**Kick-off: electric octocopter for slung cargo**

Our line crews service masts and mountain sites with no road access. Each small delivery now waits for a hired helicopter. We build our own field equipment, so we will build an uncrewed electric octocopter that carries cargo on a sling, and our own crews will repair it. Plan for 24 a year.

**Lifting**
- Payload 300 kg, rated at sea level. Crews will cut the load for high sites.
- At least 9 minutes in the air at full load.
- After losing any one rotor, or after one fault in the power supply, it must still land under control.
- It works from clearings 7 m across.

**Sling**
- The ring is of 20 mm bar, 90 mm inside.
- A standing person hooks it on, 0.9 to 1.5 m above the ground.
- The sling may lean 30° in any direction.
- Release is remote, or by hand without power at full load, with no more than 100 N.

**Ground and road**
- Withstand a touchdown at twice its own weight, or at its own weight on one side of the landing gear.
- Stand on a 15° slope.
- Travel in a trailer 2.4 m wide and 2.3 m high inside. It comes apart by hand without tools, and two people lift no more than 40 kg at a time.
- Ready to fly without cargo, 400 kg at most.

**Environment and safety**
- −30 to +45 °C. Electronics protected to IP54.
- The crew can cut drive power from outside the rotors. A stop control on the aircraft must work without the flight computer.

**Cost**
- €95,000 each for parts and labour.

We have mills, lathes, saws, welding and an assembly hall. Regular suppliers cover sheet metal, castings, forgings, extrusions, plastics, rubber, composites, printing, heat treatment, coating and circuit boards.

**Design reasoning**

**What 300 kg on a rope asks of eight rotors**

I start from a budget of 300 kg for the aircraft with its batteries. Adding up the pieces gives about 343 kg before cables, so I size for 352 kg empty and 652 kg loaded. Each rotor then lifts 652 × 9.81 / 8 = 800 N in hover.

Peak thrust is 1,210 N a rotor, 1.5 times the loaded weight. At that peak the rotors give 9,680 / 652 = 14.8 N per kilogram, so the hook sees 300 × 14.8 = 4.45 kN. A touchdown at twice the empty weight puts 1.73 kN on each of four feet. Landing on one side at its own weight gives the same foot force.

**Eight discs in a 7 m clearing**

The eight rotors can stand in a ring or in four stacked pairs. Momentum theory gives 800^1.5 / √(2 × 1.225 × 1.77) = 10.9 kW of ideal power for each 1.5 m disc. Stacked pairs of the same discs share their air and can need up to 1.4 times that, about 35 kW more in all. Flight time would fall to about 8 minutes. Blades 1.4 times as long would win that back, but at the same tip speed each motor would need 1.4 times the torque. So the ring wins.

On a 4,500 mm circle, neighbouring rotors stand 1,722 mm apart. Blades 1,500 mm in diameter leave about 220 mm between tips and span 6.0 m overall.

**Motor torque without a gearbox**

I estimate 50 N m at 2,640 rpm in hover. The direct-drive outrunner gives 60 N m continuously and 90 N m at peak. A geared motor could be smaller, but adds eight gearboxes for field crews to maintain.

Shaft power is 50 × 276 = 13.8 kW. With losses, eight motors take about 120 kW. With one rotor lost, the other seven can still balance lift, tilt and yaw. The most loaded of them gives 1.41 × 800 = 1,130 N, which is below peak.

The lower 6005 bearing takes 1,210 N of thrust plus 300 N of preload, against a static rating near 6.6 kN. A 14 mm laminate plate keeps most of the motor's heat from the controller below it. The controller sits on the inside of the pod's lid, which the propeller's wash cools.

**Arms that come off for the road**

A folding arm keeps its wiring whole. Hinged downward, though, its outer end would reach 1.87 m from a pivot about 1.8 m above ground. Hinged upward, it would be far too tall for the trailer. So each arm slides off complete, at about 17 kg.

The arm is a bought carbon tube, 90 × 2 mm. Six arms also have a 40 mm strut below. The front pair has none, so it sets the size. At the socket's mouth, 1,210 N × 1.557 m over an 11,900 mm³ section modulus gives 158 MPa. Aluminium of the same size would add about 8 kg over eight arms.

Two 12 mm pins, 132 mm apart, hold the root. The moment loads them with 1,210 × 1,763 / 132 = 16 kN, or about 72 MPa in double shear. A link joins the pins, so neither can be left out alone. A blind-mate plug makes the electrical connection as the arm slides home.

**A flat hub that carries both arms and load**

Two 3 mm plates, 120 mm apart, take the arm roots' push and pull. Eight ribs run from the root fittings to a central ring, which carries the sling.

Carbon plates would weigh little more than half as much. The cost aim decides for laser-cut 7075. It also decides for stock tubes, sawn sections and bent 5052 sheet throughout the bay and panels, because moulds would be spread over only 24 aircraft a year. Milled 7075 root fittings need no pattern, but each pocket must be open to a cutter and have rounded corners.

**Holding and dropping the cargo**

An 80 mm square post brings the sling ring below the battery bay's floor, so the rope cannot touch the bay's edge. Four M8 rods draw the post to the ring. With the sling against its 35° stop, 4.45 kN loads the worst rod to about 7.5 kN, or 205 MPa.

The hook swings freely on two crossed pins. The lower pin is the load cell.

An electromagnet that holds the beam would drop the cargo if power failed. Instead, the steel load beam rests on a half-round shaft, the sear. The contact force passes through the sear's axis, so the load cannot turn it. At 300 kg that force is 1.16 kN. With friction of 0.2 at tip and bushes, plus the return spring, turning takes about 3 N m. The servo gives 6 N m. The 56 mm hand lever needs under 60 N.

**Legs wide enough for a slope**

Two aluminium box beams under the hub carry splayed carbon legs, skids and the battery bay. The track is 2,040 mm, and the skids stand on rubber caps that touch the ground 862 mm fore and aft of the middle. Even with the centre of gravity at the hub's top, the aircraft tips only at atan(862 / 1,870) = 24.7°.

Cross tubes and side braces stop the legs from spreading. The joints at the legs' tops use reamed holes and shoulder screws, so they do not rely on friction. The weakest beam section is at the inner saddle screw. Without help from the cross tubes, and with the saddles taken as simple supports, it sees 1.48 kN m and 238 MPa, against a yield of 276 MPa.

**Power that survives the loss of one side**

Four 355 V, 19 Ah packs hold 27 kWh and weigh 32.5 kg each. One large battery would be too heavy for two people. Two packs feed each side through a 500 A contactor, and two cross cables join the right and left busbars. If one contactor opens, the other carries the 340 A of hover.

The packs slide on acetal rails. One screw fixes each rail and the others sit in slots, because acetal grows more than aluminium. At −30 °C the far screw moves about 2.8 mm in a slot that allows 3.5 mm.

Mains rise inside the front column. Each arm tube carries two 10 mm² leads and one signal cable. The hook's cables have loops for its full swing. The stop button opens both contactor circuits directly, and the radio can open them from outside the rotors.

**Building and repairing it**

The hub comes first: fittings, ribs, ring and hook post on the lower plate, then electrics, panels and upper plate. Hook, beams, bay and landing gear follow. Arms are built on the bench, complete but for their propellers, and pinned on. Cover, propellers and packs come last.

In service, a pod's lid draws out with its controller until the plugs are in the open. The motor comes off with its leads whole.

**Check against the brief**

- **Payload 300 kg:** thrust margin 1.5 at sea level by calculation; to be tested. Missed in heat, where the load must be cut: motors and propellers must be sized anew for 300 kg at +45 °C, also with a rotor out, which may add weight.
- **Flight time, 9 minutes:** 80% of 27 kWh at 120 kW gives 10.8 minutes; to be tested.
- **One failure:** on paper, enough thrust after losing a rotor at 15 °C, and enough current after losing one side's packs or contactor. Missed at +45 °C with full load: the air is 9% thinner, so peak thrust falls to about 1,100 N, short of the 1,130 N needed; the new motors and propellers must make that up. Missed for a short across the busbars: they are joined without fuses, so it would stop all rotors. The plus cross cable must go, and each arm must draw from both plus busbars, through a fuse and a diode on each; room in the hub for the added fuses, diodes and leads, and the diodes' heat and weight, have to be worked out. Torque with a rotor out is about 72 N m, above the continuous rating, so the pilot must land soon. To be tested.
- **Clearing, 7 m:** it fits, at 6.0 m, with 0.5 m to spare all round; whether it keeps within that in wind is to be tested.
- **Sling:** ring met, in a 26 mm throat; height met, 1.28 m; lean met, 35°. Hand release under 60 N, to be tested.
- **Touchdown:** to be drop-tested.
- **Slope, 15°:** met, it tips at 24.7°.
- **Trailer:** met, 2.14 m wide and 2.03 m high without arms.
- **Dismantling by hand:** met; spring cotters and pins free the arms, thumb screws the bay's door and the packs.
- **Lifts of 40 kg:** met for arms (17 kg) and packs (32.5 kg). The central body still weighs about 86 kg without them, too much for two people, so it is to be rolled and nobody lifts it. Four clip-on wheels, a ramp and a hand winch are to come with each aircraft and stay with its trailer; the wheels aren't in the model yet. The wheels sit inside the skids, 600 mm fore and aft of the middle, and jack them up by 80 mm; the body then stands 2.11 m high. The skids' caps reach 320 mm beyond the wheels, where a 12° ramp has risen 320 × tan 12° = 68 mm, so they clear its foot. Even with half the body on one wheel, its 6:1 lever takes 43 × 9.81 / 6 = 70 N. On a ramp of at most 12° the winch pulls 86 × 9.81 × sin 12° = 175 N, and the body tips only at atan(600 / 1,950) = 17.1°. On paper that keeps within the limit, but it stays open until wheels and levers are drawn and loading is tried.
- **Mass, 400 kg:** about 352 kg by estimate; to be weighed. It is over my own 300 kg budget.
- **Temperature and IP54:** to be tested. The motors are open for cooling and rely on varnish.
- **Stopping:** provided by both routes; to be tested.
- **Cost, €95,000:** not costed; parts and labour must be priced before release. Flat plate, bent sheet and stock tube serve it.

The weak spots are my trade-offs, but the first stays open. Hover uses 83% of the motors' continuous torque, so hot or high sites need a lighter load; the brief allows that only for height, so the drive must change. The beams have a margin of only 1.16 in a hard landing. Clearance at the arm pins allows some 4 mm of movement either way at the rotor until thrust takes it up.

The model that follows doesn't yet have these changes. Next:

1. Part the rotors' two supplies; this holds up release.
2. Fit the drive to the heat; this holds it up too.
3. Draw the wheels and their levers, and work out the skids' load where they clip on.

design.py (build123d, millimetres) builds the pieces and their assembly, and ends with product, the parts list, where each made piece names the folder of its shop programs. Its other words: bodies: what moves as one, the first standing still; joins: how the copies of a body hold; joints: a tree, each at 0 in the pose drawn; stops: copies that meet at the end of a range; followers: pushed along until they touch; springs: their two ends; cables: drawn only; order: each copy with the way it comes from, and how far; show: about six seconds of the product at work; carries: the load of its use; yearly: how many are made in a year; spec: the ratings, loads, sizes and flows of such a product; drives: what moves each axis; tools: tool points with their payload; balances: it walks, flies, swims or balances. Part 1 of 6:

FILE: design.py
"""Heavy-lift transport octocopter for 300 kg of slung cargo. Millimetres and degrees; the nose points to -y."""

import functools
import math

from build123d import *


X, Y, Z = Vector(1, 0, 0), Vector(0, 1, 0), Vector(0, 0, 1)
SIDES = (1, -1)
UP, DOWN = (Align.CENTER, Align.CENTER, Align.MIN), (Align.CENTER, Align.CENTER, Align.MAX)


def sin(degrees):
    return math.sin(math.radians(degrees))


def cos(degrees):
    return math.cos(math.radians(degrees))


def spot(point, way=Z):
    """The place of a hole's mouth or a screw's head; its z points out of the work."""
    return Plane(point, z_dir=way).location


def polar(radius, angle, z=0):
    return Vector(radius * cos(angle), radius * sin(angle), z)


# Metric coarse threads: pitch, tap drill, clearance hole
PITCH = {3: 0.5, 4: 0.7, 5: 0.8, 6: 1, 8: 1.25, 10: 1.5, 12: 1.75}
TAP_DRILL = {3: 2.5, 4: 3.3, 5: 4.2, 6: 5, 8: 6.8, 10: 8.5, 12: 10.2}
CLEAR = {3: 3.4, 4: 4.5, 5: 5.5, 6: 6.6, 8: 9, 10: 11}
CLINCH_HOLE = {4: 5.4, 5: 6.4, 6: 8.7}
RIVET_HOLE, SNUG = 4.1, 8.2  # SNUG takes an M8 bolt that locates, or is loaded in shear
THREAD_DEEP = {4: 9, 5: 11, 8: 16}
PANEL_HOLE = 16.2  # takes the M16 x 1.5 barrel of sockets, buttons and antenna feet
GLAND_HOLE = 12.2  # takes the M12 x 1.5 thread of a cable gland or a breather
DOWEL_PRESS = 0.03  # a dowel's hole is reamed so much under size
BOND = 0.2  # on the diameter of a bonded tube joint
GLUE_GROOVE_W, GLUE_GROOVE, VENT_D, VENT_UP = 3, 0.5, 2, 4  # of a blind bonded socket; the vent lies so far from its floor
SHEET = 2  # panels and bay; bent at an inside radius of one thickness
BEND = 2 * SHEET  # from a flange's outer face to the start of its bend

# The aircraft
WHEELBASE = 4500
ARM_COUNT = 8
ARM_STEP = 360 / ARM_COUNT
HALF_STEP = ARM_STEP / 2
ARM_ANGLES = [HALF_STEP + k * ARM_STEP for k in range(ARM_COUNT)]
FRONT_ARMS, NEAR_ARMS, SLANT_ARMS, REAR_ARMS = (5, 6), (4, 7), (0, 3), (1, 2)
SIDE_ARMS = SLANT_ARMS + NEAR_ARMS
PROP_PHASES = (100, 94, 86, 80, 99, 88, 102, 81)  # from each arm's own direction
DIHEDRAL = 3
PAYLOAD = 300
PEAK_THRUST = 1210  # newtons, of one rotor

# Hub
HUB_BOTTOM, PLATE, HUB_ROOM = 1738, 3, 120
HUB_FLOOR = HUB_BOTTOM + PLATE
HUB_MID, HUB_CEILING = HUB_FLOOR + HUB_ROOM / 2, HUB_FLOOR + HUB_ROOM
HUB_R, PLATE_SETBACK = 470, 0.3
FITTING_W, FITTING_DEEP, FITTING_WALL, FITTING_FRONT = 124, 68, 4, 8
PANEL_R = HUB_R * cos(HALF_STEP) + FITTING_W / 2 * sin(HALF_STEP)
PANEL_HALF = HUB_R * sin(HALF_STEP) - FITTING_W / 2 * cos(HALF_STEP)
PANEL_ANGLES = [k * ARM_STEP for k in range(ARM_COUNT)]
NOSE_ANGLE, TAIL_ANGLE = 270, 90
NOSE_R, NOSE_HALF = 520, 100
PANEL_FLANGE, PANEL_SCREW_IN, PANEL_SCREW_Y, WING_SCREW = 24, 13, 70, 26
GASKET, GASKET_FITTED, COVER = 7, 5, 1.5  # the gasket is squeezed by 29%
COVER_SCREW_IN, SEAL_WASHER = 14, 0.8
COVER_Z = HUB_CEILING + PLATE + GASKET_FITTED
WINDOW_W, WINDOW_H, WINDOW_T = 180, 62, 3
WINDOW_SCREWS = [(x * 84, y * 24) for x in SIDES for y in SIDES]
STOP_AT, ARMING_AT, STOP_HOLE = (-45, 0), (45, 0), 22.3
SPOKE_W, SPOKE_FROM, SPOKE_TO = 56, 125, 430
RIB_T, RIB_CHORD, RIB_TONGUE, RIB_SCREWS = 8, 16, 12, (130, 260, 385)
RIB_WINDOWS, RIB_MOUTH = ((104, 212), (224, 322)), 334
RING_D, RING_BORE, RING_FLOOR, RING_FLANGE_D, RING_FLANGE = 170, 162, 12, 200, 10
RING_SCREW_R, RING_PORT, RING_PORT_Z = 91, 24, 70
MOUNT_R, MOUNT_H, TRAY_D = 56, 15, 132
AUTOPILOT_SCREWS = [(x * 17, y * 40) for x in SIDES for y in SIDES]
MAIN_GROMMETS, COLUMN_GROMMET, HOOK_GLANDS = [(s * 45, -470) for s in SIDES], (0, -470), [(s * 14, 112) for s in SIDES]
MAIN_GROMMET, SIGNAL_GROMMET = (40, 32), (20, 12)  # hole and bore
DRAIN_R, DRAIN_D = 425, 4

# Switchgear and avionics on the hub's floor, by radius from the centre
POST_H, BAR_T, BAR_W = 25, 5, 20
PLUS_R, PLUS_POST_Y, FUSE_SPAN, FUSE_YS = 405, 78, 60, (-46, -16, 16, 46)
MINUS_R, MINUS_POST_Y, MINUS_YS = 215, 58, (-40, -20, 20, 40)
CONTACTOR_R, CONTACTOR_H, CONTACTOR_POLE = 265, 58, 14
SHUNT_AT, SHUNT_EYE = (45, -385), 48
CONVERTER_R, RADIO_R, FEED_FUSE_R, FEED_FUSE_L = 290, 185, 362, 64
UNIT_SCREWS = {"Contactor": 34, "Current sensor": 14, "Feed fuse": 20, "Converter": 50, "Radio": 30}  # half the distance of each unit's two screws
BOARD_T, BOARD_W, BOARD_L, BOARD_Y, BOARD_LIFT = 1.6, 150, 140, 340, 10
BOARD_SCREWS = [(x * (BOARD_W / 2 - 5), y * (BOARD_L / 2 - 5)) for x in SIDES for y in (-1, 0, 1)] + [(0, s * 36) for s in SIDES]

BOARD_SOCKETS = {
    **{f"arm {k + 1}": (s * 57, y) for s, arms in ((1, (6, 7, 0, 1)), (-1, (5, 4, 3, 2))) for k, y in zip(arms, (-24, -8, 8, 24))},
    **{f"{name} {side}": (s * x, y) for s, side in zip(SIDES, ("right", "left")) for name, x, y in (("current", 57, -40), ("coil", 52, -60), ("autopilot", 57, 40), ("converter", 52, 60))},
    "signals": (8, -60), "radio": (-17, -60), "servo": (32, -60), "load cell": (-32, -60), "camera": (12, 32), "receiver": (-12, 32), "stop": (-20, 60), "arming": (20, 60), "column": (0, 60),
}

# Antennas
MAST_R, MAST_D, MAST_WALL, MAST_L, MAST_SEAT = 410, 16, 2, 122, 16
MAST_FOOT_H, MAST_HEAD_H, ANTENNA_D, ANTENNA_H = 22, 30, 100, 17
MAST_STUD, MAST_WASHER = 14, 3
ANTENNA_THREAD, ANTENNA_PITCH = 15.875, 2.309  # 5/8-11 UNC, the survey antenna's standard

# Arm: x runs along the tube from the hub's face
TUBE_D, TUBE_WALL, SLEEVE_D, COLLAR_D = 90, 2, 100, 98
MOTOR_MID = 90
ARM_L = round((WHEELBASE / 2 - HUB_R + MOTOR_MID * sin(DIHEDRAL)) / cos(DIHEDRAL))
TUBE_START, NECK_END = 6, 112
SOCKET_L, SOCKET_NECK_D, SOCKET_NECK_L, RAIL_W, RAIL_TOP, RAIL_BOTTOM = 230, 95, 60, 40, 62, 51
STRUT_D, STRUT_WALL, STRUT_DROP = 40, 1, 132
PIN_D, LOCK_HOLE, EAR_R, KNUCKLE_R, FORK_PLAY, LOCK_SETBACK = 12, 12.1, 12, 11.5, 0.3, 1.5
UPPER_PIN, LOWER_PIN, STRUT_PIN = Vector(24, 0, 64), Vector(24, 0, -68), Vector(44, 0, -STRUT_DROP)
UPPER_AT, LOWER_AT, STRUT_AT = (pin.rotate(Axis.Y, -DIHEDRAL) for pin in (UPPER_PIN, LOWER_PIN, STRUT_PIN))
HORN_BACK, HORN_FORK = 8, -92  # the horn clears the rear beam's saddles
EAR_ROOT, FORK_W, SADDLE_W, SADDLE_FOOT, KEEL_L, LOCK_DRAW, CLIP_DRAW, ARM_DRAW = 52, 62, 90, 36, 30, 74, 30, 60
LOCK_PIN_L, CLIP_AT, CLIP_HOLE, PIN_COLLAR_D, PIN_COLLAR_L, PIN_LINK_W, PIN_LINK_T = 70, 64.5, 3.2, 16, 21, 18, 3
FITTING_SCREWS = [(x, y * 49) for x in (-58, -18) for y in SIDES]
CABLE_BORE, ROOT_SOCKET_DEEP, ROOT_SOCKET_FLANGE, ROOT_SOCKET_SCREWS = 54, 26, 5, [(0, s * 33) for s in SIDES]
ROOT_NOSE_D, ROOT_NOSE_IN, ROOT_PLUG_SEAT, ROOT_PLUG_FLANGE, ROOT_PLUG_D, ROOT_PLUG_END = 42, 14, 16, 4, 36, 46
ROOT_PLUG_SCREWS, CARRIER_END, INSERT_HOLE, INSERT_L = [(0, s * 28) for s in SIDES], 54, 6, 8
CARRIER_SCREW_X, GLUE_PORT_XS, GLUE_PORT = 45, (95, 145, 195), 4
TUBE_PIN_X, TIP_PIN_X, PIN_BAND_D = 150, 150, 76
COLLAR_X, SLANT_X, OUTER_COLLAR_X = 540, 700, 1200
WIDE_COLLAR, NARROW_COLLAR, COLLAR_GAP, COLLAR_BLEND = 96, 42, 2, 5.5
LUG_T, LUG_TOP, LUG_SCREW_Z, WIDE_LUG, NARROW_LUG, LUG_SCREW_XS = 18, 60, 56, 56, 18, (-18, 18)
FIN_T, LINK_T, LINK_L, LINK_BOTTOM, LINK_SKIN = 16, 52, 68, -118, 3
SLANT, CRADLE_L = 40, 92
STRUT_SLEEVE_D, STRUT_SLEEVE_L, STRUT_FIN_L, STRUT_FIN_TOP, STRUT_BOLT_Z = 50, 170, 40, 47, 38
LINK_BOLT_ZS = (-62, STRUT_BOLT_Z - STRUT_DROP)
EYE_D, EYE_L, EYE_TIP, EYE_FLATS_TO, EYE_SEAT, EYE_PORT = 46, 140, 14, 18, 22, 80

# Pod: the origin lies where the arm's axis meets the motor's
POD_IN, POD_OUT, BLOCK_W, BLOCK_H, BARREL_D = 70, 64, 92, 96, 112
BLOCK_END, BLOCK_WALL, BLOCK_DECK = 10, 4, 8
NECK_D, PLUG_PILOT, PLUG_BORE, PLUG_FACE = 82, 50, 44, 18
PLUG_SCREWS = [(y * 16, z * 28) for y in SIDES for z in SIDES]
ACCESS_D = 12
CLAMP_L, CLAMP_LUG_L, CLAMP_LUG_W, CLAMP_SCREW_Z = 76, 26, 24, 60
CAP_W, CAP_H, CAP_T, CAP_R = 104, 90, 18, 26
BOX_W, BOX_H, BOX_BARREL_D, BOX_TIER, BOX_WALL, LID_T, DECK_T = 84, 134, 100, 66, 2.5, 4, 1
BOX_TOP = -BLOCK_H / 2 - DECK_T
BOX_STEP, BOX_BOTTOM, LID_SEAT = BOX_TOP - BOX_TIER, BOX_TOP - BOX_H, POD_OUT - LID_T
OUTER_PLATE_X, OUTER_PLATE_TOP, OUTER_PLATE_LIP, OUTER_PLATE_H, FLARED_PLATE_H, LEAN, FLARE, SIGHT_HOLE = 80, -51, 16, 143, 168, 2, 5, 9
LID_RIB_FROM, LID_SEAT_W, LID_PLAY, LID_DRAW, PAD_T = 45, 56, 0.1, 70, 0.2
BOX_TIES, LID_TIES = ([(x, s * y) for s in SIDES] for x, y in ((-65, 36), (59, 34)))
TIE_SCREWS = BOX_TIES + LID_TIES
CHEEK_T, CHEEK_FROM, CHEEK_TO, CHEEK_TOP = 3, -92, 58, BOX_STEP - 1
CHEEK_ZS, CHEEK_XS, HEAD_SCREW_X, LID_SCREW_Z = (-123, -170), (-54, 50), -78, -60
FLOOR_T, FLOOR_PORT_X = 5, 10
HEAD_FROM, HEAD_TO, HEAD_TOP, HEAD_WALL, HEAD_SKIN, HEAD_ROOF, HEAD_PIN_X = -212, -73, -92, 10, 2.5, 3, -145
HEAD_PORTS = [(HEAD_FROM + HEAD_WALL / 2, s * 9 - STRUT_DROP) for s in SIDES]
STRUT_YOKE_T, STRUT_BOSS_D, STRUT_BOSS_FROM = 12, 50, -158
BARREL_SCREWS = [(0, -66), (0, -92)]
ESC_W, ESC_L, ESC_Z, MODULE_L, MODULE_W, MODULE_H, MODULE_ROW = 72, 124, -116, 104, 52, 20, 22
ESC_TERMINALS = {name: (16 * k, -30) for k, name in enumerate(("minus", "plus", "U", "V", "W"), -2)}
MODULE_PINS, MODULE_PIN_HOLE = [(x + 3.4 * k, -MODULE_ROW) for x, _ in ESC_TERMINALS.values() for k in (-1, 0, 1)], 1.8
POD_SOCKET_PINS = [(x + 3.4 * k, y + s * 2.5) for x, y in ESC_TERMINALS.values() for k in (-1, 0, 1) for s in SIDES]
POD_PLUGS = {"Motor plug": ("U", "V", "W"), "Power plug": ("minus", "plus")}
POD_SOCKET_W, POD_SOCKET_H, POD_NOSE_W, POD_NOSE_L, POD_PLUG_TOP = 11, 20, 8, 14, 34
ESC_SIGNAL, ESC_LAMP, ESC_SENSOR = (55, 27), (55, 8), (56, -19)
MODULE_SCREWS = [(x * 46, y * 20) for x in SIDES for y in SIDES]
LEAD_R, LEAD_HOLE, LEAD_ANGLES = 49, 8, (-19.5, -6.5, 6.5, 19.5)  # three phases and the winding's sensor
LEAD_SLOT_FROM, LEAD_SLOT_L, TONGUE_TO, TONGUE_W = 36, 52, 59, 62
BREAK_T, TONGUE_T, BREAK_SPIGOT, BREAK_BORE = 14, 5, 3, 44  # its rim is the motor's neck

# Motor: z from the top of the thermal break
BELL_D, BELL_FROM, BELL_TO, BELL_ROOF, BELL_CHAMFER = 170, 14, 74, 4, 9
BOSS_D, BOSS_T, BOSS_NECK, BOSS_TOP = 78, 12, 50, 95
BASE_D, MOTOR_PILOT, MOTOR_SCREW_R, CARRIER_TOP, CARRIER_HOLE = 86, 54, 34, 64, 9
STATOR_D, STATOR_BORE, STACK_FROM, STACK, TEETH = 154, 80, 15, 44, 24
VANES, FAN_FROM, FAN_ROOF, FAN_EYE, FAN_IN, FAN_OUT, FAN_EXIT, TRIM_R = 12, 66, 2.5, 82, 44, 79, 63, 73
MAGNET_RING_D, AIR_GAP, POLES = 166, 0.8, 28
BEARING_BORE, BEARING_D, BEARING_W = 25, 47, 12  # 6005-2RS with FKM seals, rings stabilised to 150 C, grease for -40 to 180 C, and C4 play, of which the tight seat takes 0.015
SHAFT_SEAT, SHAFT_FLANGE, SHAFT_FLANGE_T, PROP_PILOT = 31, 42, 4, 20
SHAFT_PRESS, BEARING_SEAT = SHAFT_SEAT + 0.07, BEARING_D - 0.02
LINER_D, LINER_PRESS, LINER_RELIEF, LINER_FLANGE_D, LINER_FLANGE, LINER_RIB = 51, 0.09, 0.4, 55, 2.5, 3
SHAFT_SCREW_R, THRUST_D, THRUST_T, WAVE_FITTED, CARRIER_HOLE_DEEP = 7.5, 31, 5, 4, 42
PROP_SCREWS = [(x * 26, y * 15) for x in SIDES for y in SIDES]
YOKE_L, YOKE_W, YOKE_T, ROOT_T, ROOT_W, ROOT_FROM = 184, 50, 6, 14, 44, 36
BLADE_BOLTS, BLADE_FIT = (50, 80), 10  # H7, for ISO 7379 shoulder screws
PROP_D = 1500
BLADE_LAND = 0.8
# radius, leading edge, trailing edge, pitch angle, thickness
# At sea level a pair of blades lifts 800 N, the loaded hover, at 2640 rpm on 50 N m; 1130 N, with one rotor out, on 72 N m; and 1210 N at 3180 rpm on 78 N m.
BLADE_ROWS = [(86, 20, -20, 0, 12), (104, 21, -22, 0, 13), (130, 24, -34, 8, 13), (165, 29, -58, 16, 12), (205, 32, -73, 19, 11),
              (255, 33, -72, 18, 9.5), (320, 32, -65, 16, 8), (400, 30, -57, 14, 7), (480, 28, -49, 12.5, 6), (560, 25, -42, 11, 5),
              (630, 22, -36, 10, 4.2), (690, 16, -32, 9.5, 3.4), (722, 1, -31, 9, 2.6), (PROP_D / 2, -22, -31, 8.5, 1.4)]
TOP_RPM = 3200

# Landing gear
TRACK, SPLAY, RAKE, SKID_Z = 2040, 20, 14, 50
LEG_D, LEG_WALL, LEG_SLEEVE_D, LEG_TOP_Z = 60, 2, 68, 1590
LEG_L = round((LEG_TOP_Z - SKID_Z) / cos(SPLAY) / cos(RAKE))
BEAM_Y, BEAM_W, BEAM_H, BEAM_WALL, BEAM_L, BEAM_TOP = 399, 40, 60, 3, 900, 1712
BEAM_BOLT_XS, BEAM_ACCESS, BEAM_NUT_ACCESS, GUSSET_T, LEG_BOLT_PITCH = (360, 432), 18, 13, 6, 50
GUSSET_FIT = 12  # H7, for ISO 7379 shoulder screws
BEAM_SADDLE_X, BEAM_SLAB, BEAM_PAD_W, BEAM_CHEEK_T, BEAM_CHEEK_L, BEAM_CHEEK_H, BEAM_CHEEK_BOLT = 165, 6, 20, 5, 76, 42, 20
FOOT_Y = BEAM_Y + LEG_L * sin(RAKE)
SKID_D, SKID_WALL, SKID_L, SKID_SLEEVE_D, SKID_SLEEVE_L = 70, 2, 1860, 78, 130
SKID_CAP_D, SKID_CAP_L, SKID_CAP_SEAT = 2 * SKID_Z, 90, 68
FOOT_FROM, FOOT_BOLT_Z, FOOT_BOLT_X, FOOT_SLOT, FOOT_FLOOR, FOOT_TO, FOOT_FLATS = 53, 66, 18, 90, 96, 168, 44
FOOT_FIN_TOP, FOOT_FIN_L, FOOT_FLATS_TO, FOOT_PIN_Z = 80, 68, 79, 135
LEG_HEAD_UP, LEG_HEAD_DOWN, LEG_HEAD_FLOOR, LEG_HEAD_SHOULDER, LEG_HEAD_PIN = 42, 176, 76, 60, 130
BRACE_D, BRACE_WALL, LEG_SLEEVE_L, SLEEVE_BOLT = 40, 1, 144, 50
FRONT, REAR = -1, 1
TEE_S = {FRONT: 816, REAR: 896}  # along the leg, from the skid
CRUSH_HOLE, SADDLE_TUBE_HOLE, CRUSH_BOND = 18, 14, 0.06
FOOT_PORT_Z, LEG_HEAD_PORT = 120, 112
BRANCH_D, BRANCH_BORE, BRANCH_FROM, BRANCH_SEAT, BRANCH_BOLT, BRANCH_PORT, BRANCH_L = 47, 38, 22, 58, 86, 100, 148  # from the leg's axis

# Bay and column
BAY_W, BAY_L, BAY_BOTTOM, BAY_TOP, ROOF_T = 724, 880, 1375, 1651, 1
BAY_FLOOR = BAY_BOTTOM + SHEET
BAY_LIP, BAY_BOLT_XS, TUNNEL_X, TUNNEL_L, BAY_ACCESS = 34, (84, 346), 100, 830, 13
DOUBLER_W, DOUBLER_L, DOUBLER_T, HOOK_SLOT_X, HOOK_SLOT_Y, TUNNEL_NOTCH_X = 24, 32, 5, 95, 160, 92
BEARER_YS, BEARER_W, BEARER_H, BEARER_L, BEARER_ACCESS = (-320, -175, 175, 320), 30, 15, 716, 15
TUNNEL_RIVET_Y, WALL_FLANGE, WALL_RIVET_IN = 370, 24, 14
DOOR_SCREW_X, DOOR_SCREW_ZS, DOOR_RIVET_Y, DOOR_BRACKET_W, DOOR_BRACKET_H = 82, (1423, 1603), 406, 28, 210
WALL_RIVET_ZS, WALL_RIVET_XS, EARTH_SCREWS = (1410, 1615), (-300, -140, 140, 300), [(s * 343, 1397) for s in SIDES]
BAY_RIB_XS, BAY_RIB_W, BAY_RIB_H, BAY_RIB_L, BAY_RIB_Z, BAY_RIB_PITCH = (-312, -165, 165, 312), 40, 10, 230, 1516, 200
FRONT_FEET, REAR_FEET, BAY_FOOT_H = [(s * 344, -426) for s in SIDES], [(s * 231, 420) for s in SIDES], 17
CLEAT_X, CLEAT_L, CLEAT_W, CLEAT_SCREW_IN, CLEAT_SCREW_X = 298, 50, 20, 9, 15
PACK_XS, PACK_W, PACK_H, PACK_L, PACK_FRONT, PACK_LIFT = (-295, -167, 167, 295), 120, 256, 700, -330, 5
RAIL_T, PACK_RAIL_W, RAIL_FRONT, RAIL_REAR, PACK_SCREW_Y = 10, 60, -329, 430, 384
RAMP_FROM, RAMP_TOE, RAMP_W = 396, 3, 40
GUIDE_W, GUIDE_H, GUIDE_TOE, GUIDE_SCREW_YS, PACK_PLAY, PACK_FLARE = 12, 22, 6, (-300, 30, 340), 0.6, 6
RAIL_FIXED_Y, RAIL_SLIDE, GUIDE_FIXED_Y, GUIDE_SLIDE = BEARER_YS[-1], 3.5, GUIDE_SCREW_YS[1], 2  # acetal grows more than the bay: one screw fixes it, the others slide so far each way
PLUG_Z, PLUG_SCREW_X, PLUG_LEAD, BRACKET_Y, BRACKET_H, BRACKET_FOOT = 1430, 40, 3, -334, 84, 30
SENSOR_Y, SENSOR_Z, SENSOR_SCREW = -342, 1525, 22
COLUMN_W, COLUMN_H, COLUMN_FLANGE, COLUMN_RIVET_ZS = 190, 361, 22, (1400, 1515, 1630)
COLUMN_NOTCH_W, COLUMN_NOTCH_H = 8, 34
COLUMN_RAIL_X, COLUMN_RAIL_W, COLUMN_RAIL_T, COLUMN_RAIL_ZS, COLUMN_FOOT_X = 82, 16, 8, (1470, 1590, 1710), 64
COLUMN_SOCKETS = [(-32, 1655), (0, 1620), (28, 1648), (0, 1425)]
COLUMN_BUTTONS = [(-66, 1428), (66, 1428), (-42, 1700)]
DISPLAY_Z, DISPLAY_W, DISPLAY_H, DISPLAY_SCREWS = 1535, 116, 84, [(x * 64, z * 40) for x in SIDES for z in SIDES]

# Cargo hook. It hangs on a cardan under a post; its places are y and z from the lower pin, which weighs the load
SWING_Z, CARDAN_DROP, CARDAN_W, CARDAN_TAIL, SWING_PIN_D, SWING = 1402, 40, 24, 20, 16, 35
CLEVIS_BASE, CLEVIS_T, CLEVIS_TOP, CLEVIS_SCREW, CLEVIS_PILOT = 86, 10, 36, 32.5, 3
HOOK_POST_W, HOOK_POST_L, HOOK_ROD_L = 80, HUB_BOTTOM - SWING_Z - CLEVIS_TOP, 335
HOOK_GAP, HOOK_PLATE_T, THROAT, THROAT_TOP, HOOK_BOLTS, KEEPER_AT = 24.4, 8, 13, -42, [(-32, -52), (28, -52)], (0, -24)
HOOK_OUTER = HOOK_GAP / 2 + HOOK_PLATE_T
HOOK_PIVOT, SEAR_AT, SEAR_D, SEAR_TURN, HOOK_DROP, OVERTRAVEL = (-32, -92), (62, -92), 12, 65, 95, 1
SEAR_PLAY, BEAM_PLAY, QUENCH_R, SEAR_HEAD, SEAR_HEAD_D, SEAR_DOG, SEAR_FLAT = 0.04, 0.1, 0.5, 10, 20, 5, 4
SEAR_FLOAT = 0.8  # end play; the faced plates, the spacer, the bushes' flanges and the lever's sheet can take 0.55 of it together
BUSH_D, BUSH_FLANGE_D, BUSH_FLANGE = 14, 20, 1
HOOK_BOSS_R, HOOK_BACK, HOOK_SEAT, TIP_SHORT, TIP_SLOPE, TIP_CAM, STOP_D, SWING_STOP_Z = 16, 20, 4, 2, 30, 20, 8, 6
LEVER_T, LEVER_W, LEVER_L, LEVER_SPRING_R, SPRING_ANCHOR, SPRING_D, SPRING_WIRE, SPRING_LIFT, ANCHOR_NECK = 4, 12, 56, 18, (30, -30), 6, 0.7, 5, 3.5
SERVO_LEG, SERVO_T = 15, 24


def turned_about(centre, angle, point):
    return tuple(Vector(*centre) + Vector(*point).rotate(Axis.Z, angle))[:2]


SWING_STOP_Y = ((CARDAN_W + STOP_D) / 2 + SWING_STOP_Z * sin(SWING)) / cos(SWING)
SHUT_STOP = turned_about(HOOK_PIVOT, OVERTRAVEL, (72, HOOK_BACK + STOP_D / 2))
OPEN_STOP = turned_about(HOOK_PIVOT, -HOOK_DROP, (18, -HOOK_BOSS_R - STOP_D / 2))
LEVER_STOPS = [turned_about(SEAR_AT, angle, (reach, side * (LEVER_W + 7) / 2)) for angle, reach, side in ((SEAR_TURN, 38, 1), (0, 23, -1))]  # the heads of two M4 screws
SERVO_SCREWS = [(SEAR_AT[0] + s * 16, SEAR_AT[1] + 48) for s in SIDES] + LEVER_STOPS[1:]


# ---------------------------------------------------------------- features


def outline(corners, plane=Plane.XY):
    """A face through corners (u, v) or (u, v, radius) on a plane."""
    runs = []
    for before, corner, after in zip(corners[-1:] + corners[:-1], corners, corners[1:] + corners[:1]):
        here, radius = Vector(*corner[:2]), corner[2] if len(corner) > 2 else 0
        if not radius:
            runs.append([here])
            continue
        back, on = ((Vector(*other[:2]) - here).normalized() for other in (before, after))
        half = math.acos(back.dot(on)) / 2
        reach = radius / math.tan(half)
        runs.append([here + back * reach, here + (back + on).normalized() * (radius / math.sin(half) - radius), here + on * reach])
    edges = []
    for run, following in zip(runs, runs[1:] + runs[:1]):
        if len(run) == 3:
            edges.append(Edge.make_three_point_arc(*run))
        if (following[0] - run[-1]).length > 1e-6:
            edges.append(Edge.make_line(run[-1], following[0]))
    face = Face(Wire(edges))
    return plane * (face if face.normal_at().Z > 0 else -face)


def rectangle(u0, u1, v0, v1, radius=0, plane=Plane.XY):
    return outline([(u0, v0, radius), (u1, v0, radius), (u1, v1, radius), (u0, v1, radius)], plane)


def mirrored(half):
    """Corners on one side of u = 0, and their mirror images."""
    return half + [(-u, *rest) for u, *rest in half[::-1]]


def turned(profile):
    """The half section through points (diameter, z), to revolve about z."""
    return outline([(d / 2, z, *radius) for d, z, *radius in profile], Plane.XZ)


def strip(points, plane):
    """The section of a sheet that is bent square at each point of its middle line."""
    points = [Vector(*p) for p in points]
    ways = [(b - a).normalized() for a, b in zip(points, points[1:])]
    faces = []
    for side in SIDES:
        face = []
        for point, before, after in zip(points, ways[:1] + ways, ways + ways[-1:]):
            turn = round(before.cross(after).Z)
            corner = point + Z.cross(before + after) * side * (SHEET / 2 if turn else SHEET / 4)
            face.append((corner.X, corner.Y, 0 if not turn else SHEET if turn == side else BEND))
        faces.append(face)
    return outline(faces[0] + faces[1][::-1], plane)


def flange(root, width, height, angle=90, taper=0, leg_width=None):
    """A bend and its leg. root: on the outer face where the bend starts, x onward, z to the inside; height: over the outer corner."""
    edge = Plane(root.origin, x_dir=root.y_dir, z_dir=root.x_dir)
    pivot = Axis(root.origin + root.z_dir * BEND, -root.y_dir)
    knee = Solid.revolve(rectangle(-width / 2, width / 2, 0, SHEET, plane=edge), angle, pivot)
    reach, half = height - BEND * math.tan(math.radians(angle / 2)), (leg_width or width) / 2
    shoulder = [(0, -width / 2), (2 * SHEET, -half)] if leg_width else [(0, -half)]
    side = shoulder + [(reach, taper - half, 0 if leg_width else SHEET)]
    leg = Solid.extrude(outline(side + [(u, -v, *r) for u, v, *r in side[::-1]], root), root.z_dir * SHEET)
    return [knee, leg.rotate(pivot, angle)]


def holes(spots, diameter, depth):
    with Locations(*spots):
        Cylinder(diameter / 2, depth, align=DOWN, mode=Mode.SUBTRACT)


def tapped(spots, thread, depth):
    """Blind threads; the drill goes three pitches further."""
    holes(spots, thread, depth)
    holes(spots, TAP_DRILL[thread], depth + 3 * PITCH[thread])


def lead_in(spots, diameter, size=0.5):
    with Locations(*spots):
        Cone(diameter / 2, diameter / 2 + size, size, align=DOWN, mode=Mode.SUBTRACT)


def glue_groove(bore, z):
    """The corners of a ring groove in a bore, going down; it leads the glue from the port all round the tube."""
    high, low = z + GLUE_GROOVE_W / 2, z - GLUE_GROOVE_W / 2
    return [(bore, high), (bore + 2 * GLUE_GROOVE, high), (bore + 2 * GLUE_GROOVE, low), (bore, low)]


def port_and_vent(diameter, way, port_z, vent_z):
    """Through the wall of a blind socket about z. Glue is injected at the port until it shows at the mouth and at the vent, which lies opposite."""
    holes([spot(way * diameter / 2 + Z * port_z, way)], GLUE_PORT, 6)
    holes([spot(-way * diameter / 2 + Z * vent_z, -way)], VENT_D, 6)


def on_top(points, z):
    return [Pos(x, y, z) for x, y in points]


def both_sides(points, half_width):
    """Spots at (x, z) on the two faces y = +-half_width."""
    return [spot((x, side * half_width, z), side * Y) for side in SIDES for x, z in points]


def finned_round(diameter, fins, blend, plane):
    """A round section with fins (angle, thickness, height), blended into it."""
    radius = diameter / 2
    with BuildSketch() as section:
        Circle(radius)
        for angle, thickness, height in fins:
            Rectangle(height, thickness, rotation=angle, align=(Align.MIN, Align.CENTER))
        fillet([v for v in section.vertices() if abs(math.hypot(v.X, v.Y) - radius) < 0.01
                and any(abs(abs(v.Y * cos(a) - v.X * sin(a)) - t / 2) < 0.01 and v.X * cos(a) + v.Y * sin(a) > 0 for a, t, _ in fins)], blend)
    return plane * section.sketch


def barrel_plan(width, barrel, corner, blend):
    """The pod seen from above: a rectangle with a round belly on each side."""
    with BuildSketch() as plan:
        add(rectangle(-POD_IN, POD_OUT, -width / 2, width / 2, corner))
        Circle(barrel / 2)
        fillet([v for v in plan.vertices() if abs(abs(v.Y) - width / 2) < 0.01 and abs(v.X) < barrel / 2], blend)
    return plan.sketch


def flat(corner_list):
    return [(p.X, p.Y) for p in corner_list]


# ---------------------------------------------------------------- places that several pieces share


def panel_radius(angle):
    return NOSE_R if angle in (NOSE_ANGLE, TAIL_ANGLE) else PANEL_R


def about_hub(angle, points):
    return flat(Vector(x, y).rotate(Axis.Z, angle) for x, y in points)


FITTING_HOLES = [p for angle in ARM_ANGLES for p in about_hub(angle, [(HUB_R + x, y) for x, y in FITTING_SCREWS])]
BEAM_HOLES = [(x, y) for x, y in FITTING_HOLES if abs(abs(y) - BEAM_Y) < 2]
SADDLE_HOLES = [(x, y) for x, y in FITTING_HOLES if abs(abs(y) - BEAM_Y) < BEAM_W]
SADDLE_BOLT_XS = [s * BEAM_SADDLE_X + t * BEAM_CHEEK_BOLT for s in SIDES for t in SIDES]
RIB_HOLES = flat(polar(r, angle) for angle in ARM_ANGLES for r in RIB_SCREWS)
END_PANEL_SCREWS, SIDE_PANEL_SCREWS = (-PANEL_SCREW_Y, 0, PANEL_SCREW_Y), (-PANEL_SCREW_Y, PANEL_SCREW_Y)
PANEL_SCREWS = {angle: END_PANEL_SCREWS if angle in (NOSE_ANGLE, TAIL_ANGLE) else SIDE_PANEL_SCREWS for angle in PANEL_ANGLES}
PANEL_HOLES = [p for angle, ys in PANEL_SCREWS.items() for p in about_hub(angle, [(panel_radius(angle) - PANEL_SCREW_IN, y) for y in ys])]
WING_RUN, WING_DEEP = PANEL_HALF - 1 - NOSE_HALF, NOSE_R - PANEL_R - 1
WING_ANGLE = round(math.degrees(math.atan2(WING_DEEP, WING_RUN)))
WING_SPOTS = [spot((s * (NOSE_HALF + WING_SCREW * cos(WING_ANGLE)), 0, WING_SCREW * sin(WING_ANGLE)), (s * sin(WING_ANGLE), 0, -cos(WING_ANGLE))) for s in SIDES]
ARM_COVER_HOLES = flat(polar(HUB_R - COVER_SCREW_IN, angle) for angle in ARM_ANGLES)
COVER_HOLES = PANEL_HOLES + ARM_COVER_HOLES
RING_HOLES = flat(polar(RING_SCREW_R, angle) for angle in PANEL_ANGLES)
CLEVIS_HOLES = [(x * CLEVIS_SCREW, y * CLEVIS_SCREW) for x in SIDES for y in SIDES]
MOUNT_HOLES = flat(polar(MOUNT_R, angle) for angle in PANEL_ANGLES[::2])
MAST_HOLES = flat(polar(MAST_R, angle) for angle in PANEL_ANGLES[1::2])
FUSE_R = PLUS_R - FUSE_SPAN
POST_HOLES = [(side * r, y) for side in SIDES for r, ys in ((PLUS_R, (-PLUS_POST_Y, PLUS_POST_Y)), (MINUS_R, (-MINUS_POST_Y, MINUS_POST_Y)), (FUSE_R, FUSE_YS)) for y in ys]
BOARD_HOLES = [(x, BOARD_Y + y) for x, y in BOARD_SCREWS]
UNIT_PLACES = {
    "Contactor": [Rot(0, 0, 270 + s * ARM_STEP) * Pos(CONTACTOR_R, 0, 0) for s in SIDES],
    "Current sensor": [Pos(s * SHUNT_AT[0], SHUNT_AT[1], 0) for s in SIDES],
    "Feed fuse": [Rot(0, 0, 270 + s * ARM_STEP) * Pos(FEED_FUSE_R, 0, 0) for s in SIDES],
    "Converter": [Rot(0, 0, 90 - s * ARM_STEP) * Pos(CONVERTER_R, 0, 0) for s in SIDES],
    "Radio": [Rot(0, 0, angle) * Pos(RADIO_R, 0, 0) for angle in (NOSE_ANGLE, TAIL_ANGLE)],
}
UNIT_HOLES = flat((place * Pos(s * UNIT_SCREWS[unit], 0, 0)).position for unit, places in UNIT_PLACES.items() for place in places for s in SIDES)
MOTOR_SCREWS = flat(polar(MOTOR_SCREW_R, 45 + 90 * k) for k in range(4))
SHAFT_SCREWS = flat(polar(SHAFT_SCREW_R, 120 * k) for k in range(3))
LEAD_HOLES = flat(polar(LEAD_R, angle) for angle in LEAD_ANGLES)
TRIM_HOLES = flat(polar(TRIM_R, (k + 0.5) * 360 / VANES) for k in range(VANES))
PLUG_SPOTS = [spot((-POD_IN, y, z), X) for y, z in PLUG_SCREWS]
BOX_CHEEK_SCREWS, LID_CHEEK_SCREWS = ([(x, z) for z in CHEEK_ZS] for x in CHEEK_XS)
LID_TOP_SCREWS = [(CHEEK_XS[1], LID_SCREW_Z)]
HEAD_SCREWS = [(HEAD_SCREW_X, z) for z in CHEEK_ZS]
ESC_PLACE = Plane((LID_SEAT - PAD_T - MODULE_H, 0, ESC_Z), x_dir=Z, z_dir=-X).location
MODULE_SPOTS = [spot((POD_OUT, y, ESC_Z + z), X) for z, y in MODULE_SCREWS]
FOOT_BOLTS = [(s * FOOT_BOLT_X, FOOT_BOLT_Z) for s in SIDES]
LEG_WAY = Vector(-sin(SPLAY) * cos(RAKE), -sin(RAKE), cos(SPLAY) * cos(RAKE))  # up the right rear leg
LEG_TOP = Vector(TRACK / 2, FOOT_Y, SKID_Z) + LEG_WAY * LEG_L
GUSSET_LEG_BOLTS = [(LEG_TOP.X - s * LEG_BOLT_PITCH / 2 * sin(SPLAY), LEG_TOP.Z + s * LEG_BOLT_PITCH / 2 * cos(SPLAY)) for s in SIDES]
GUSSET_BEAM_BOLTS = [(x, BEAM_TOP - BEAM_H / 2) for x in BEAM_BOLT_XS]
LEG_WAYS = {end: Vector(LEG_WAY.X, end * LEG_WAY.Y, LEG_WAY.Z) for end in (FRONT, REAR)}
TEES = {end: Vector(TRACK / 2, end * FOOT_Y, SKID_Z) + way * TEE_S[end] for end, way in LEG_WAYS.items()}  # on the right side
SIDE_SPAN = TEES[REAR] - TEES[FRONT]
CROSS_ANGLE, SIDE_ANGLES = LEG_WAY.get_angle(-X), {end: way.get_angle(SIDE_SPAN * -end) for end, way in LEG_WAYS.items()}
BAY_BOLTS = [(s * x, t * BEAM_Y) for x in BAY_BOLT_XS for s in SIDES for t in SIDES]
BEAM_NUTS = [(x, 0) for x, y in BAY_BOLTS if y > 0]
TUNNEL_RIVETS = [(s * BAY_BOLT_XS[0], t * TUNNEL_RIVET_Y) for s in SIDES for t in SIDES]
INNER_BEARER_SCREWS, OUTER_BEARER_SCREWS = ([(s * x, y) for s in SIDES for y in BEARER_YS] for x in BAY_BOLT_XS)
CLEAT_Y = -BEAM_Y - BEAM_W / 2 - 0.2
CLEAT_SCREWS = [(s * CLEAT_X + t * CLEAT_SCREW_X, CLEAT_Y - CLEAT_SCREW_IN) for s in SIDES for t in SIDES]
WALL_Y = BAY_L / 2 - WALL_RIVET_IN
BAY_RIB_RIVETS = [(x, BAY_RIB_Z + s * BAY_RIB_PITCH / 2) for x in BAY_RIB_XS for s in SIDES]
COLUMN_RIVETS = [(s * (COLUMN_W / 2 + COLUMN_FLANGE - 9), z) for s in SIDES for z in COLUMN_RIVET_ZS]
RAIL_SCREWS, GUIDE_SCREWS = ([(x, y) for x in PACK_XS for y in ys] for ys in (BEARER_YS, GUIDE_SCREW_YS))
BRACKET_X = sum(PACK_XS[2:]) / 2
BRACKET_RIVETS = [(x, BRACKET_Y - BRACKET_FOOT + 10) for x in (-100, 0, 100)]
SENSOR_SCREWS = [(SENSOR_Y, SENSOR_Z + s * SENSOR_SCREW) for s in SIDES]


# ---------------------------------------------------------------- hub


def hub_corners(inset=0, notch=False):
    """The hub seen from above: a face for each arm, a panel between, a nose and a tail."""
    face, half, corners = HUB_R - PLATE_SETBACK - inset, FITTING_W / 2, []
    for angle in ARM_ANGLES:
        keel, root = FORK_W / 2 + 0.2, HUB_R - KEEL_L - 0.2
        middle = [(face, -keel), (root, -keel), (root, keel), (face, keel)] if notch else []
        corners += about_hub(angle, [(face, -half), *middle, (face, half)])
        if angle + HALF_STEP in (NOSE_ANGLE, TAIL_ANGLE):
            corners += [(*p, BEND) for p in about_hub(angle + HALF_STEP, [(NOSE_R - inset, -NOSE_HALF), (NOSE_R - inset, NOSE_HALF)])]
    return corners


def make_lower_plate():
    with BuildPart() as plate:
        extrude(outline(hub_corners(notch=True)), PLATE)
        holes(on_top(FITTING_HOLES, PLATE), SNUG, PLATE)
        holes(on_top(CLEVIS_HOLES, PLATE), CLEAR[8], PLATE)
        holes([Pos(polar(DRAIN_R, angle, PLATE)) for angle in PANEL_ANGLES], DRAIN_D, PLATE)
        holes(on_top(POST_HOLES, PLATE), CLEAR[6], PLATE)
        holes(on_top(UNIT_HOLES, PLATE), CLEAR[5], PLATE)
        holes(on_top(RIB_HOLES + PANEL_HOLES, PLATE), CLEAR[4], PLATE)
        holes(on_top(BOARD_HOLES, PLATE), CLEAR[3], PLATE)
        holes(on_top(MAIN_GROMMETS, PLATE), MAIN_GROMMET[0], PLATE)
        holes(on_top([COLUMN_GROMMET], PLATE), SIGNAL_GROMMET[0], PLATE)
        holes(on_top(HOOK_GLANDS, PLATE), GLAND_HOLE, PLATE)
    return plate.part


def make_upper_plate():
    # A spoke over each rib and a hatch over each compartment
    def spoke_edge(x):
        return x * math.tan(math.radians(HALF_STEP)) - SPOKE_W / 2 / cos(HALF_STEP)

    widest = HUB_R - FITTING_DEEP - 62
    with BuildPart() as plate:
        extrude(outline(hub_corners()), PLATE)
        for angle in PANEL_ANGLES:
            half = [(SPOKE_FROM, spoke_edge(SPOKE_FROM), 12), (widest, spoke_edge(widest), 25), (widest + 45, 80, 25), (SPOKE_TO, 80, 15)]
            extrude(outline(half + [(x, -y, r) for x, y, r in half[::-1]]).rotate(Axis.Z, angle), PLATE, mode=Mode.SUBTRACT)
        holes([Pos(0, 0, PLATE)], RING_BORE - 4, PLATE)
        holes(on_top(FITTING_HOLES, PLATE), SNUG, PLATE)
        holes(on_top(RING_HOLES, PLATE), CLEAR[6], PLATE)
        holes(on_top(RIB_HOLES + COVER_HOLES, PLATE), CLEAR[4], PLATE)
    return plate.part

def make_cover_gasket():
    inner, edge, tab = [], HUB_R - 10, HUB_R - COVER_SCREW_IN - 9
    for angle in ARM_ANGLES:
        inner += about_hub(angle, [(edge, -FITTING_W / 2), (edge, -20), (tab, -8), (tab, 8), (edge, 20), (edge, FITTING_W / 2)])
        radius = panel_radius(angle + HALF_STEP) - PANEL_SCREW_IN - 8
        inner += about_hub(angle + HALF_STEP, [(radius, -NOSE_HALF + 14), (radius, NOSE_HALF - 14)])
    with BuildPart() as gasket:
        extrude(outline(hub_corners()), GASKET)
        extrude(outline(inner), GASKET, mode=Mode.SUBTRACT)
        holes(on_top(COVER_HOLES, GASKET), 8.2, GASKET)
    return gasket.part


def make_top_cover():
    with BuildPart() as cover:
        extrude(outline(hub_corners()), COVER)
        holes(on_top(COVER_HOLES, COVER), CLEAR[4], COVER)
        holes(on_top(MAST_HOLES, COVER), PANEL_HOLE, COVER)
        holes([Pos(0, 0, COVER)], GLAND_HOLE, COVER)  # breather
    return cover.part


def panel_flanges(half_length, taper, screw_xs):
    """A hub panel lies on z = 0, outside down, x along it and y upright; these are its two screw flanges."""
    for side in SIDES:
        add(flange(Plane((0, side * (HUB_ROOM / 2 - BEND), 0), x_dir=side * Y, z_dir=Z), 2 * half_length, PANEL_FLANGE, taper=taper))
    holes([spot((x, y * HUB_ROOM / 2, PANEL_SCREW_IN), y * Y) for x in screw_xs for y in SIDES], CLINCH_HOLE[4], SHEET)


def make_side_panel():
    half = PANEL_HALF - 2
    with BuildPart() as panel:
        Box(2 * half, HUB_ROOM - 2 * BEND, SHEET, align=UP)
        panel_flanges(half, (PANEL_FLANGE - BEND) * math.tan(math.radians(HALF_STEP)), SIDE_PANEL_SCREWS)
        holes([Pos(0, 0, SHEET)], CLINCH_HOLE[4], SHEET)
    return panel.part


def faceted_panel():
    half = NOSE_HALF - BEND * math.tan(math.radians(WING_ANGLE / 2))
    with BuildPart() as panel:
        Box(2 * half, HUB_ROOM - 2 * BEND - 6, SHEET, align=UP)
        Box(2 * half - 6, HUB_ROOM - 2 * BEND, SHEET, align=UP)
        for side in SIDES:
            add(flange(Plane((side * half, 0, 0), x_dir=side * X, z_dir=Z), HUB_ROOM - 2 * BEND - 6, round(math.hypot(WING_RUN, WING_DEEP)) - 1, WING_ANGLE, leg_width=HUB_ROOM - 1))
        panel_flanges(half - 3, 0, END_PANEL_SCREWS)
        holes(WING_SPOTS, CLINCH_HOLE[4], SHEET)
    return panel.part


def make_nose_panel():
    with BuildPart() as panel:
        add(faceted_panel())
        extrude(rectangle(-76, 76, -20, 20, 8), SHEET, mode=Mode.SUBTRACT)
        holes(on_top(WINDOW_SCREWS, SHEET), CLEAR[3], SHEET)
    return panel.part


def make_tail_panel():
    with BuildPart() as panel:
        add(faceted_panel())
        holes([Pos(*STOP_AT, SHEET)], STOP_HOLE, SHEET)
        holes([Pos(*ARMING_AT, SHEET)], PANEL_HOLE, SHEET)
    return panel.part


def make_nose_window():
    with BuildPart() as window:
        extrude(rectangle(-WINDOW_W / 2, WINDOW_W / 2, -WINDOW_H / 2, WINDOW_H / 2, 5), WINDOW_T)
        holes(on_top(WINDOW_SCREWS, WINDOW_T), CLEAR[3], WINDOW_T)
    return window.part


def root_fitting(pins):
    """The origin is the middle of the face that the arm bears on; a pin through each pair of ears holds the arm, and one through the horn its strut."""
    half, slot, top, bottom = HUB_ROOM / 2, RAIL_W / 2 + FORK_PLAY, UPPER_AT.Z + EAR_R, LOWER_AT.Z - EAR_R
    with BuildPart() as fitting:
        extrude(rectangle(-FITTING_DEEP, 0, -half, half, plane=Plane.XZ), FITTING_W / 2, both=True)
        saddle = mirrored([(24, EAR_ROOT, 7), (38, SADDLE_FOOT, 2), (SADDLE_W / 2, SADDLE_FOOT, 2), (SADDLE_W / 2, top, 8)])
        extrude(outline(saddle, Plane.YZ), UPPER_AT.X - EAR_R)  # leads the upper pin's thrust into the corner blocks
        nose = UPPER_AT.X + EAR_R
        extrude(outline([(0, EAR_ROOT), (nose, EAR_ROOT, EAR_R), (nose, top, EAR_R), (0, top)], Plane.XZ), FORK_W / 2, both=True)
        nose, foot = LOWER_AT.X + EAR_R, STRUT_AT.Z - EAR_R
        horn = [(HORN_BACK, bottom, 7), (HORN_BACK, HORN_FORK, 10), (STRUT_AT.X - EAR_R, foot, EAR_R), (STRUT_AT.X + EAR_R, foot, EAR_R), (STRUT_AT.X + EAR_R, STRUT_AT.Z + EAR_R, 30)]
        ear = horn if STRUT_AT in pins else [(nose, bottom, EAR_R)]
        extrude(outline([(-KEEL_L, -EAR_ROOT), (-KEEL_L, bottom), *ear, (nose, -EAR_ROOT, EAR_R)], Plane.XZ), FORK_W / 2, both=True)
        extrude(rectangle(UPPER_AT.X - EAR_R, 80, 0, 100, plane=Plane.XZ), slot, both=True, mode=Mode.SUBTRACT)
        extrude(rectangle(LOWER_AT.X - EAR_R - 1, 80, -160, 0, plane=Plane.XZ), slot, both=True, mode=Mode.SUBTRACT)
        extrude(rectangle(-slot, slot, -160, HORN_FORK + 2, 7, Plane.YZ), LOWER_AT.X, mode=Mode.SUBTRACT)
        wide, high = FITTING_W / 2 - FITTING_WALL, half - FITTING_WALL
        pocket = mirrored([(40, -high, 9), (40, -37, 6), (wide, -37, 9), (wide, 37, 9), (40, 37, 6), (40, high, 9)])
        extrude(outline(pocket, Plane.YZ.offset(-FITTING_DEEP)), FITTING_DEEP - FITTING_FRONT, mode=Mode.SUBTRACT)
        holes([spot((0, 0, 0), X)], CABLE_BORE, FITTING_FRONT)
        lead_in([spot((0, 0, 0), X)], CABLE_BORE)
        holes([spot((0, y, 0), X) for _, y in ROOT_SOCKET_SCREWS], 4, FITTING_FRONT)
        for pin in pins:
            holes([spot(pin + Y * FORK_W / 2, Y)], LOCK_HOLE, FORK_W)
            lead_in(both_sides([(pin.X, pin.Z)], FORK_W / 2), LOCK_HOLE)
        holes([Pos(-COVER_SCREW_IN, 0, half)], 4, FITTING_WALL)
        tapped([spot((x, y, s * half), s * Z) for x, y in FITTING_SCREWS for s in SIDES], 8, THREAD_DEEP[8])
    return fitting.part


ARM_PINS, STRUT_PINS = (LOWER_AT, UPPER_AT), (LOWER_AT, UPPER_AT, STRUT_AT)


def make_root_fitting():
    return root_fitting(ARM_PINS)


def make_horn_fitting():
    return root_fitting(STRUT_PINS)


def make_hub_rib():
    """Stands between the plates from the load ring to a root fitting, whose pocket takes its two tongues."""
    half, window, end = HUB_ROOM / 2, HUB_ROOM / 2 - RIB_CHORD, HUB_R - FITTING_DEEP
    tongue, inner, seat = half - FITTING_WALL - 0.1, RING_D / 2 + 0.3, RING_FLANGE_D / 2 + 0.3
    fork = [(end, half), (end, tongue), (end + RIB_TONGUE, tongue, 2), (end + RIB_TONGUE, window, 2), (RIB_MOUTH, window, 25)]
    with BuildPart() as rib:
        extrude(outline([(inner, -half), (inner, half - RING_FLANGE), (seat, half - RING_FLANGE), (seat, half), *fork, *((u, -v, *r) for u, v, *r in fork[::-1])]), RIB_T)
        for start, stop in RIB_WINDOWS:
            extrude(rectangle(start, stop, -window, window, 25), RIB_T, mode=Mode.SUBTRACT)
        tapped([spot((r, s * half, RIB_T / 2), s * Y) for r in RIB_SCREWS for s in SIDES], 4, THREAD_DEEP[4])
    return rib.part


LOAD_RING = [(0, 0), (RING_D - 2, 0), (RING_D, 1), (RING_D, HUB_ROOM - RING_FLANGE), (RING_FLANGE_D, HUB_ROOM - RING_FLANGE), (RING_FLANGE_D, HUB_ROOM),
             (RING_BORE + 2, HUB_ROOM), (RING_BORE, HUB_ROOM - 1), (RING_BORE, RING_FLOOR), (0, RING_FLOOR)]


def make_load_ring():
    """Its flange lays the sling's load on the eight ribs."""
    with BuildPart() as ring:
        revolve(turned(LOAD_RING), Axis.Z)
        holes(on_top(RING_HOLES, HUB_ROOM), 6, RING_FLANGE)
        holes(on_top(CLEVIS_HOLES, RING_FLOOR), 8, RING_FLOOR)
        holes(on_top(MOUNT_HOLES, RING_FLOOR), 4, RING_FLOOR)
        holes([spot(polar(RING_D / 2, angle, RING_PORT_Z), polar(1, angle)) for angle in PANEL_ANGLES], RING_PORT, 8)
    return ring.part


def make_avionics_tray():
    with BuildPart() as tray:
        Cylinder(TRAY_D / 2, SHEET, align=UP)
        holes(on_top(MOUNT_HOLES, SHEET), CLEAR[4], SHEET)
        holes(on_top(AUTOPILOT_SCREWS, SHEET), CLEAR[3], SHEET)
    return tray.part


def busbar(post_y, tap_ys):
    with BuildPart() as bar:
        extrude(rectangle(-BAR_W / 2, BAR_W / 2, -post_y - 11, post_y + 11, 3), BAR_T)
        holes(on_top([(0, s * post_y) for s in SIDES], BAR_T), CLEAR[6], BAR_T)
        holes(on_top([(0, y) for y in tap_ys], BAR_T), CLINCH_HOLE[6], BAR_T)
    return bar.part


def make_plus_busbar():
    return busbar(PLUS_POST_Y, FUSE_YS)


def make_minus_busbar():
    return busbar(MINUS_POST_Y, (*MINUS_YS, 0))


def make_interface_board():
    with BuildPart() as board:
        extrude(rectangle(-BOARD_W / 2, BOARD_W / 2, -BOARD_L / 2, BOARD_L / 2, 3), BOARD_T)
        holes(on_top(BOARD_SCREWS, BOARD_T), 3.2, BOARD_T)
    return board.part


MAST_FOOT = [(8, -MAST_STUD), (14, -MAST_STUD), (16, 1 - MAST_STUD), (16, -3), (13.6, -3), (13.6, 0), (32, 0), (32, 3), (23, 7), (23, MAST_FOOT_H - 1), (21, MAST_FOOT_H),
             (MAST_D + 1.1, MAST_FOOT_H), (MAST_D + 0.1, MAST_FOOT_H - 0.5), (MAST_D + 0.1, MAST_FOOT_H - MAST_SEAT), (8, MAST_FOOT_H - MAST_SEAT)]
MAST_HEAD = [(MAST_D + 1.1, 0), (20, 0), (21, 0.5), (21, 14), (27, 21), (38, 26), (56, MAST_HEAD_H - 2), (56, MAST_HEAD_H), (12.6, MAST_HEAD_H), (12.6, MAST_HEAD_H + 4), (ANTENNA_THREAD, MAST_HEAD_H + 4),
             (ANTENNA_THREAD, MAST_HEAD_H + 10.5), (ANTENNA_THREAD - 3, MAST_HEAD_H + 12), (8, MAST_HEAD_H + 12), (8, MAST_SEAT), (MAST_D + 0.1, MAST_SEAT), (MAST_D + 0.1, 0.5)]


def make_mast_foot():
    with BuildPart() as foot:
        revolve(turned(MAST_FOOT), Axis.Z)
    return foot.part


def make_mast_head():
    with BuildPart() as head:
        revolve(turned(MAST_HEAD), Axis.Z)
    return head.part


def tube(diameter, wall, start, end, cross_holes=(), upright_holes=()):
    """Along x; holes are (x, diameter) through both walls, cross_holes along y and upright_holes along z."""
    with BuildPart() as length:
        with BuildSketch(Plane.YZ.offset(start)):
            Circle(diameter / 2)
            Circle(diameter / 2 - wall, mode=Mode.SUBTRACT)
        extrude(amount=end - start)
        for way, some in ((Y, cross_holes), (Z, upright_holes)):
            for x, hole in some:
                holes([spot(X * x + way * diameter / 2, way)], hole, diameter)
    return length.part


def make_mast():
    return tube(MAST_D, MAST_WALL, 0, MAST_L)


# ---------------------------------------------------------------- arm


def make_arm_socket():
    """A sleeve with a flat rail on top, on a neck with a knuckle above and below; the neck's mitred end bears on the root fitting."""
    lean, clear = math.tan(math.radians(DIHEDRAL)), EAR_ROOT - 2
    hx, lx, top, bottom = UPPER_PIN.X - KNUCKLE_R, LOWER_PIN.X - KNUCKLE_R + LOCK_SETBACK, UPPER_PIN.Z + KNUCKLE_R, LOWER_PIN.Z - KNUCKLE_R
    rails = [(90, RAIL_W, 90), (270, RAIL_W, 90)]
    with BuildPart() as socket:
        extrude(finned_round(SOCKET_NECK_D, rails, 10, Plane.YZ.offset(-6)), SOCKET_NECK_L + 6)
        extrude(finned_round(SLEEVE_D, rails, 10, Plane.YZ.offset(SOCKET_NECK_L)), SOCKET_L - SOCKET_NECK_L)
        side = [(-clear * lean, -clear), (clear * lean, clear), (hx, clear), (hx, top, KNUCKLE_R), (UPPER_PIN.X + 8, top, KNUCKLE_R), (SOCKET_NECK_L - 10, RAIL_TOP, 12), (SOCKET_L, RAIL_TOP),
                (SOCKET_L, -RAIL_BOTTOM), (SOCKET_NECK_L + 12, -RAIL_BOTTOM, 20), (LOWER_PIN.X + 8, bottom, KNUCKLE_R), (lx, bottom, 9), (lx, -clear)]
        extrude(outline(side, Plane.XZ), SLEEVE_D, both=True, mode=Mode.INTERSECT)
        holes([spot((SOCKET_L, 0, 0), X)], TUBE_D + BOND, SOCKET_L + 6)
        lead_in([spot((SOCKET_L, 0, 0), X)], TUBE_D + BOND, 1)
        for pin in (UPPER_PIN, LOWER_PIN):
            holes([spot(pin + Y * RAIL_W / 2, Y)], LOCK_HOLE, RAIL_W)
            lead_in(both_sides([(pin.X, pin.Z)], RAIL_W / 2), LOCK_HOLE)
        holes(both_sides([(CARRIER_SCREW_X, 0)], SOCKET_NECK_D / 2) + both_sides([(TUBE_PIN_X, 0)], SLEEVE_D / 2), CLEAR[5], 8)
        holes([Pos(x, 0, RAIL_TOP) for x in GLUE_PORT_XS], GLUE_PORT, RAIL_TOP / 2)  # the glue is injected here, and screws close the ports
    return socket.part


def headed_pin(diameter, grip, head, groove, groove_width):
    """The head's underside lies on z = 0; the shank runs down to a clip's groove."""
    shank, start = diameter - 0.04, grip + 0.2
    end = start + groove_width + 4
    return [(0, -end), (shank - 2, -end), (shank, 1 - end), (shank, -start - groove_width), (groove, -start - groove_width), (groove, -start),
            (shank, -start), (shank, 0), (head, 0), (head, 3), (head - 2, 4), (0, 4)]


SWING_PIN = headed_pin(SWING_PIN_D, 2 * HOOK_OUTER, 22, 12, 1.5)


LOCK_PIN = [(0, -LOCK_PIN_L), (PIN_D - 2.44, -LOCK_PIN_L), (PIN_D - 0.04, 3 - LOCK_PIN_L), (PIN_D - 0.04, 0), (PIN_COLLAR_D, 0), (PIN_COLLAR_D, PIN_COLLAR_L - 0.5), (PIN_COLLAR_D - 1, PIN_COLLAR_L), (0, PIN_COLLAR_L)]
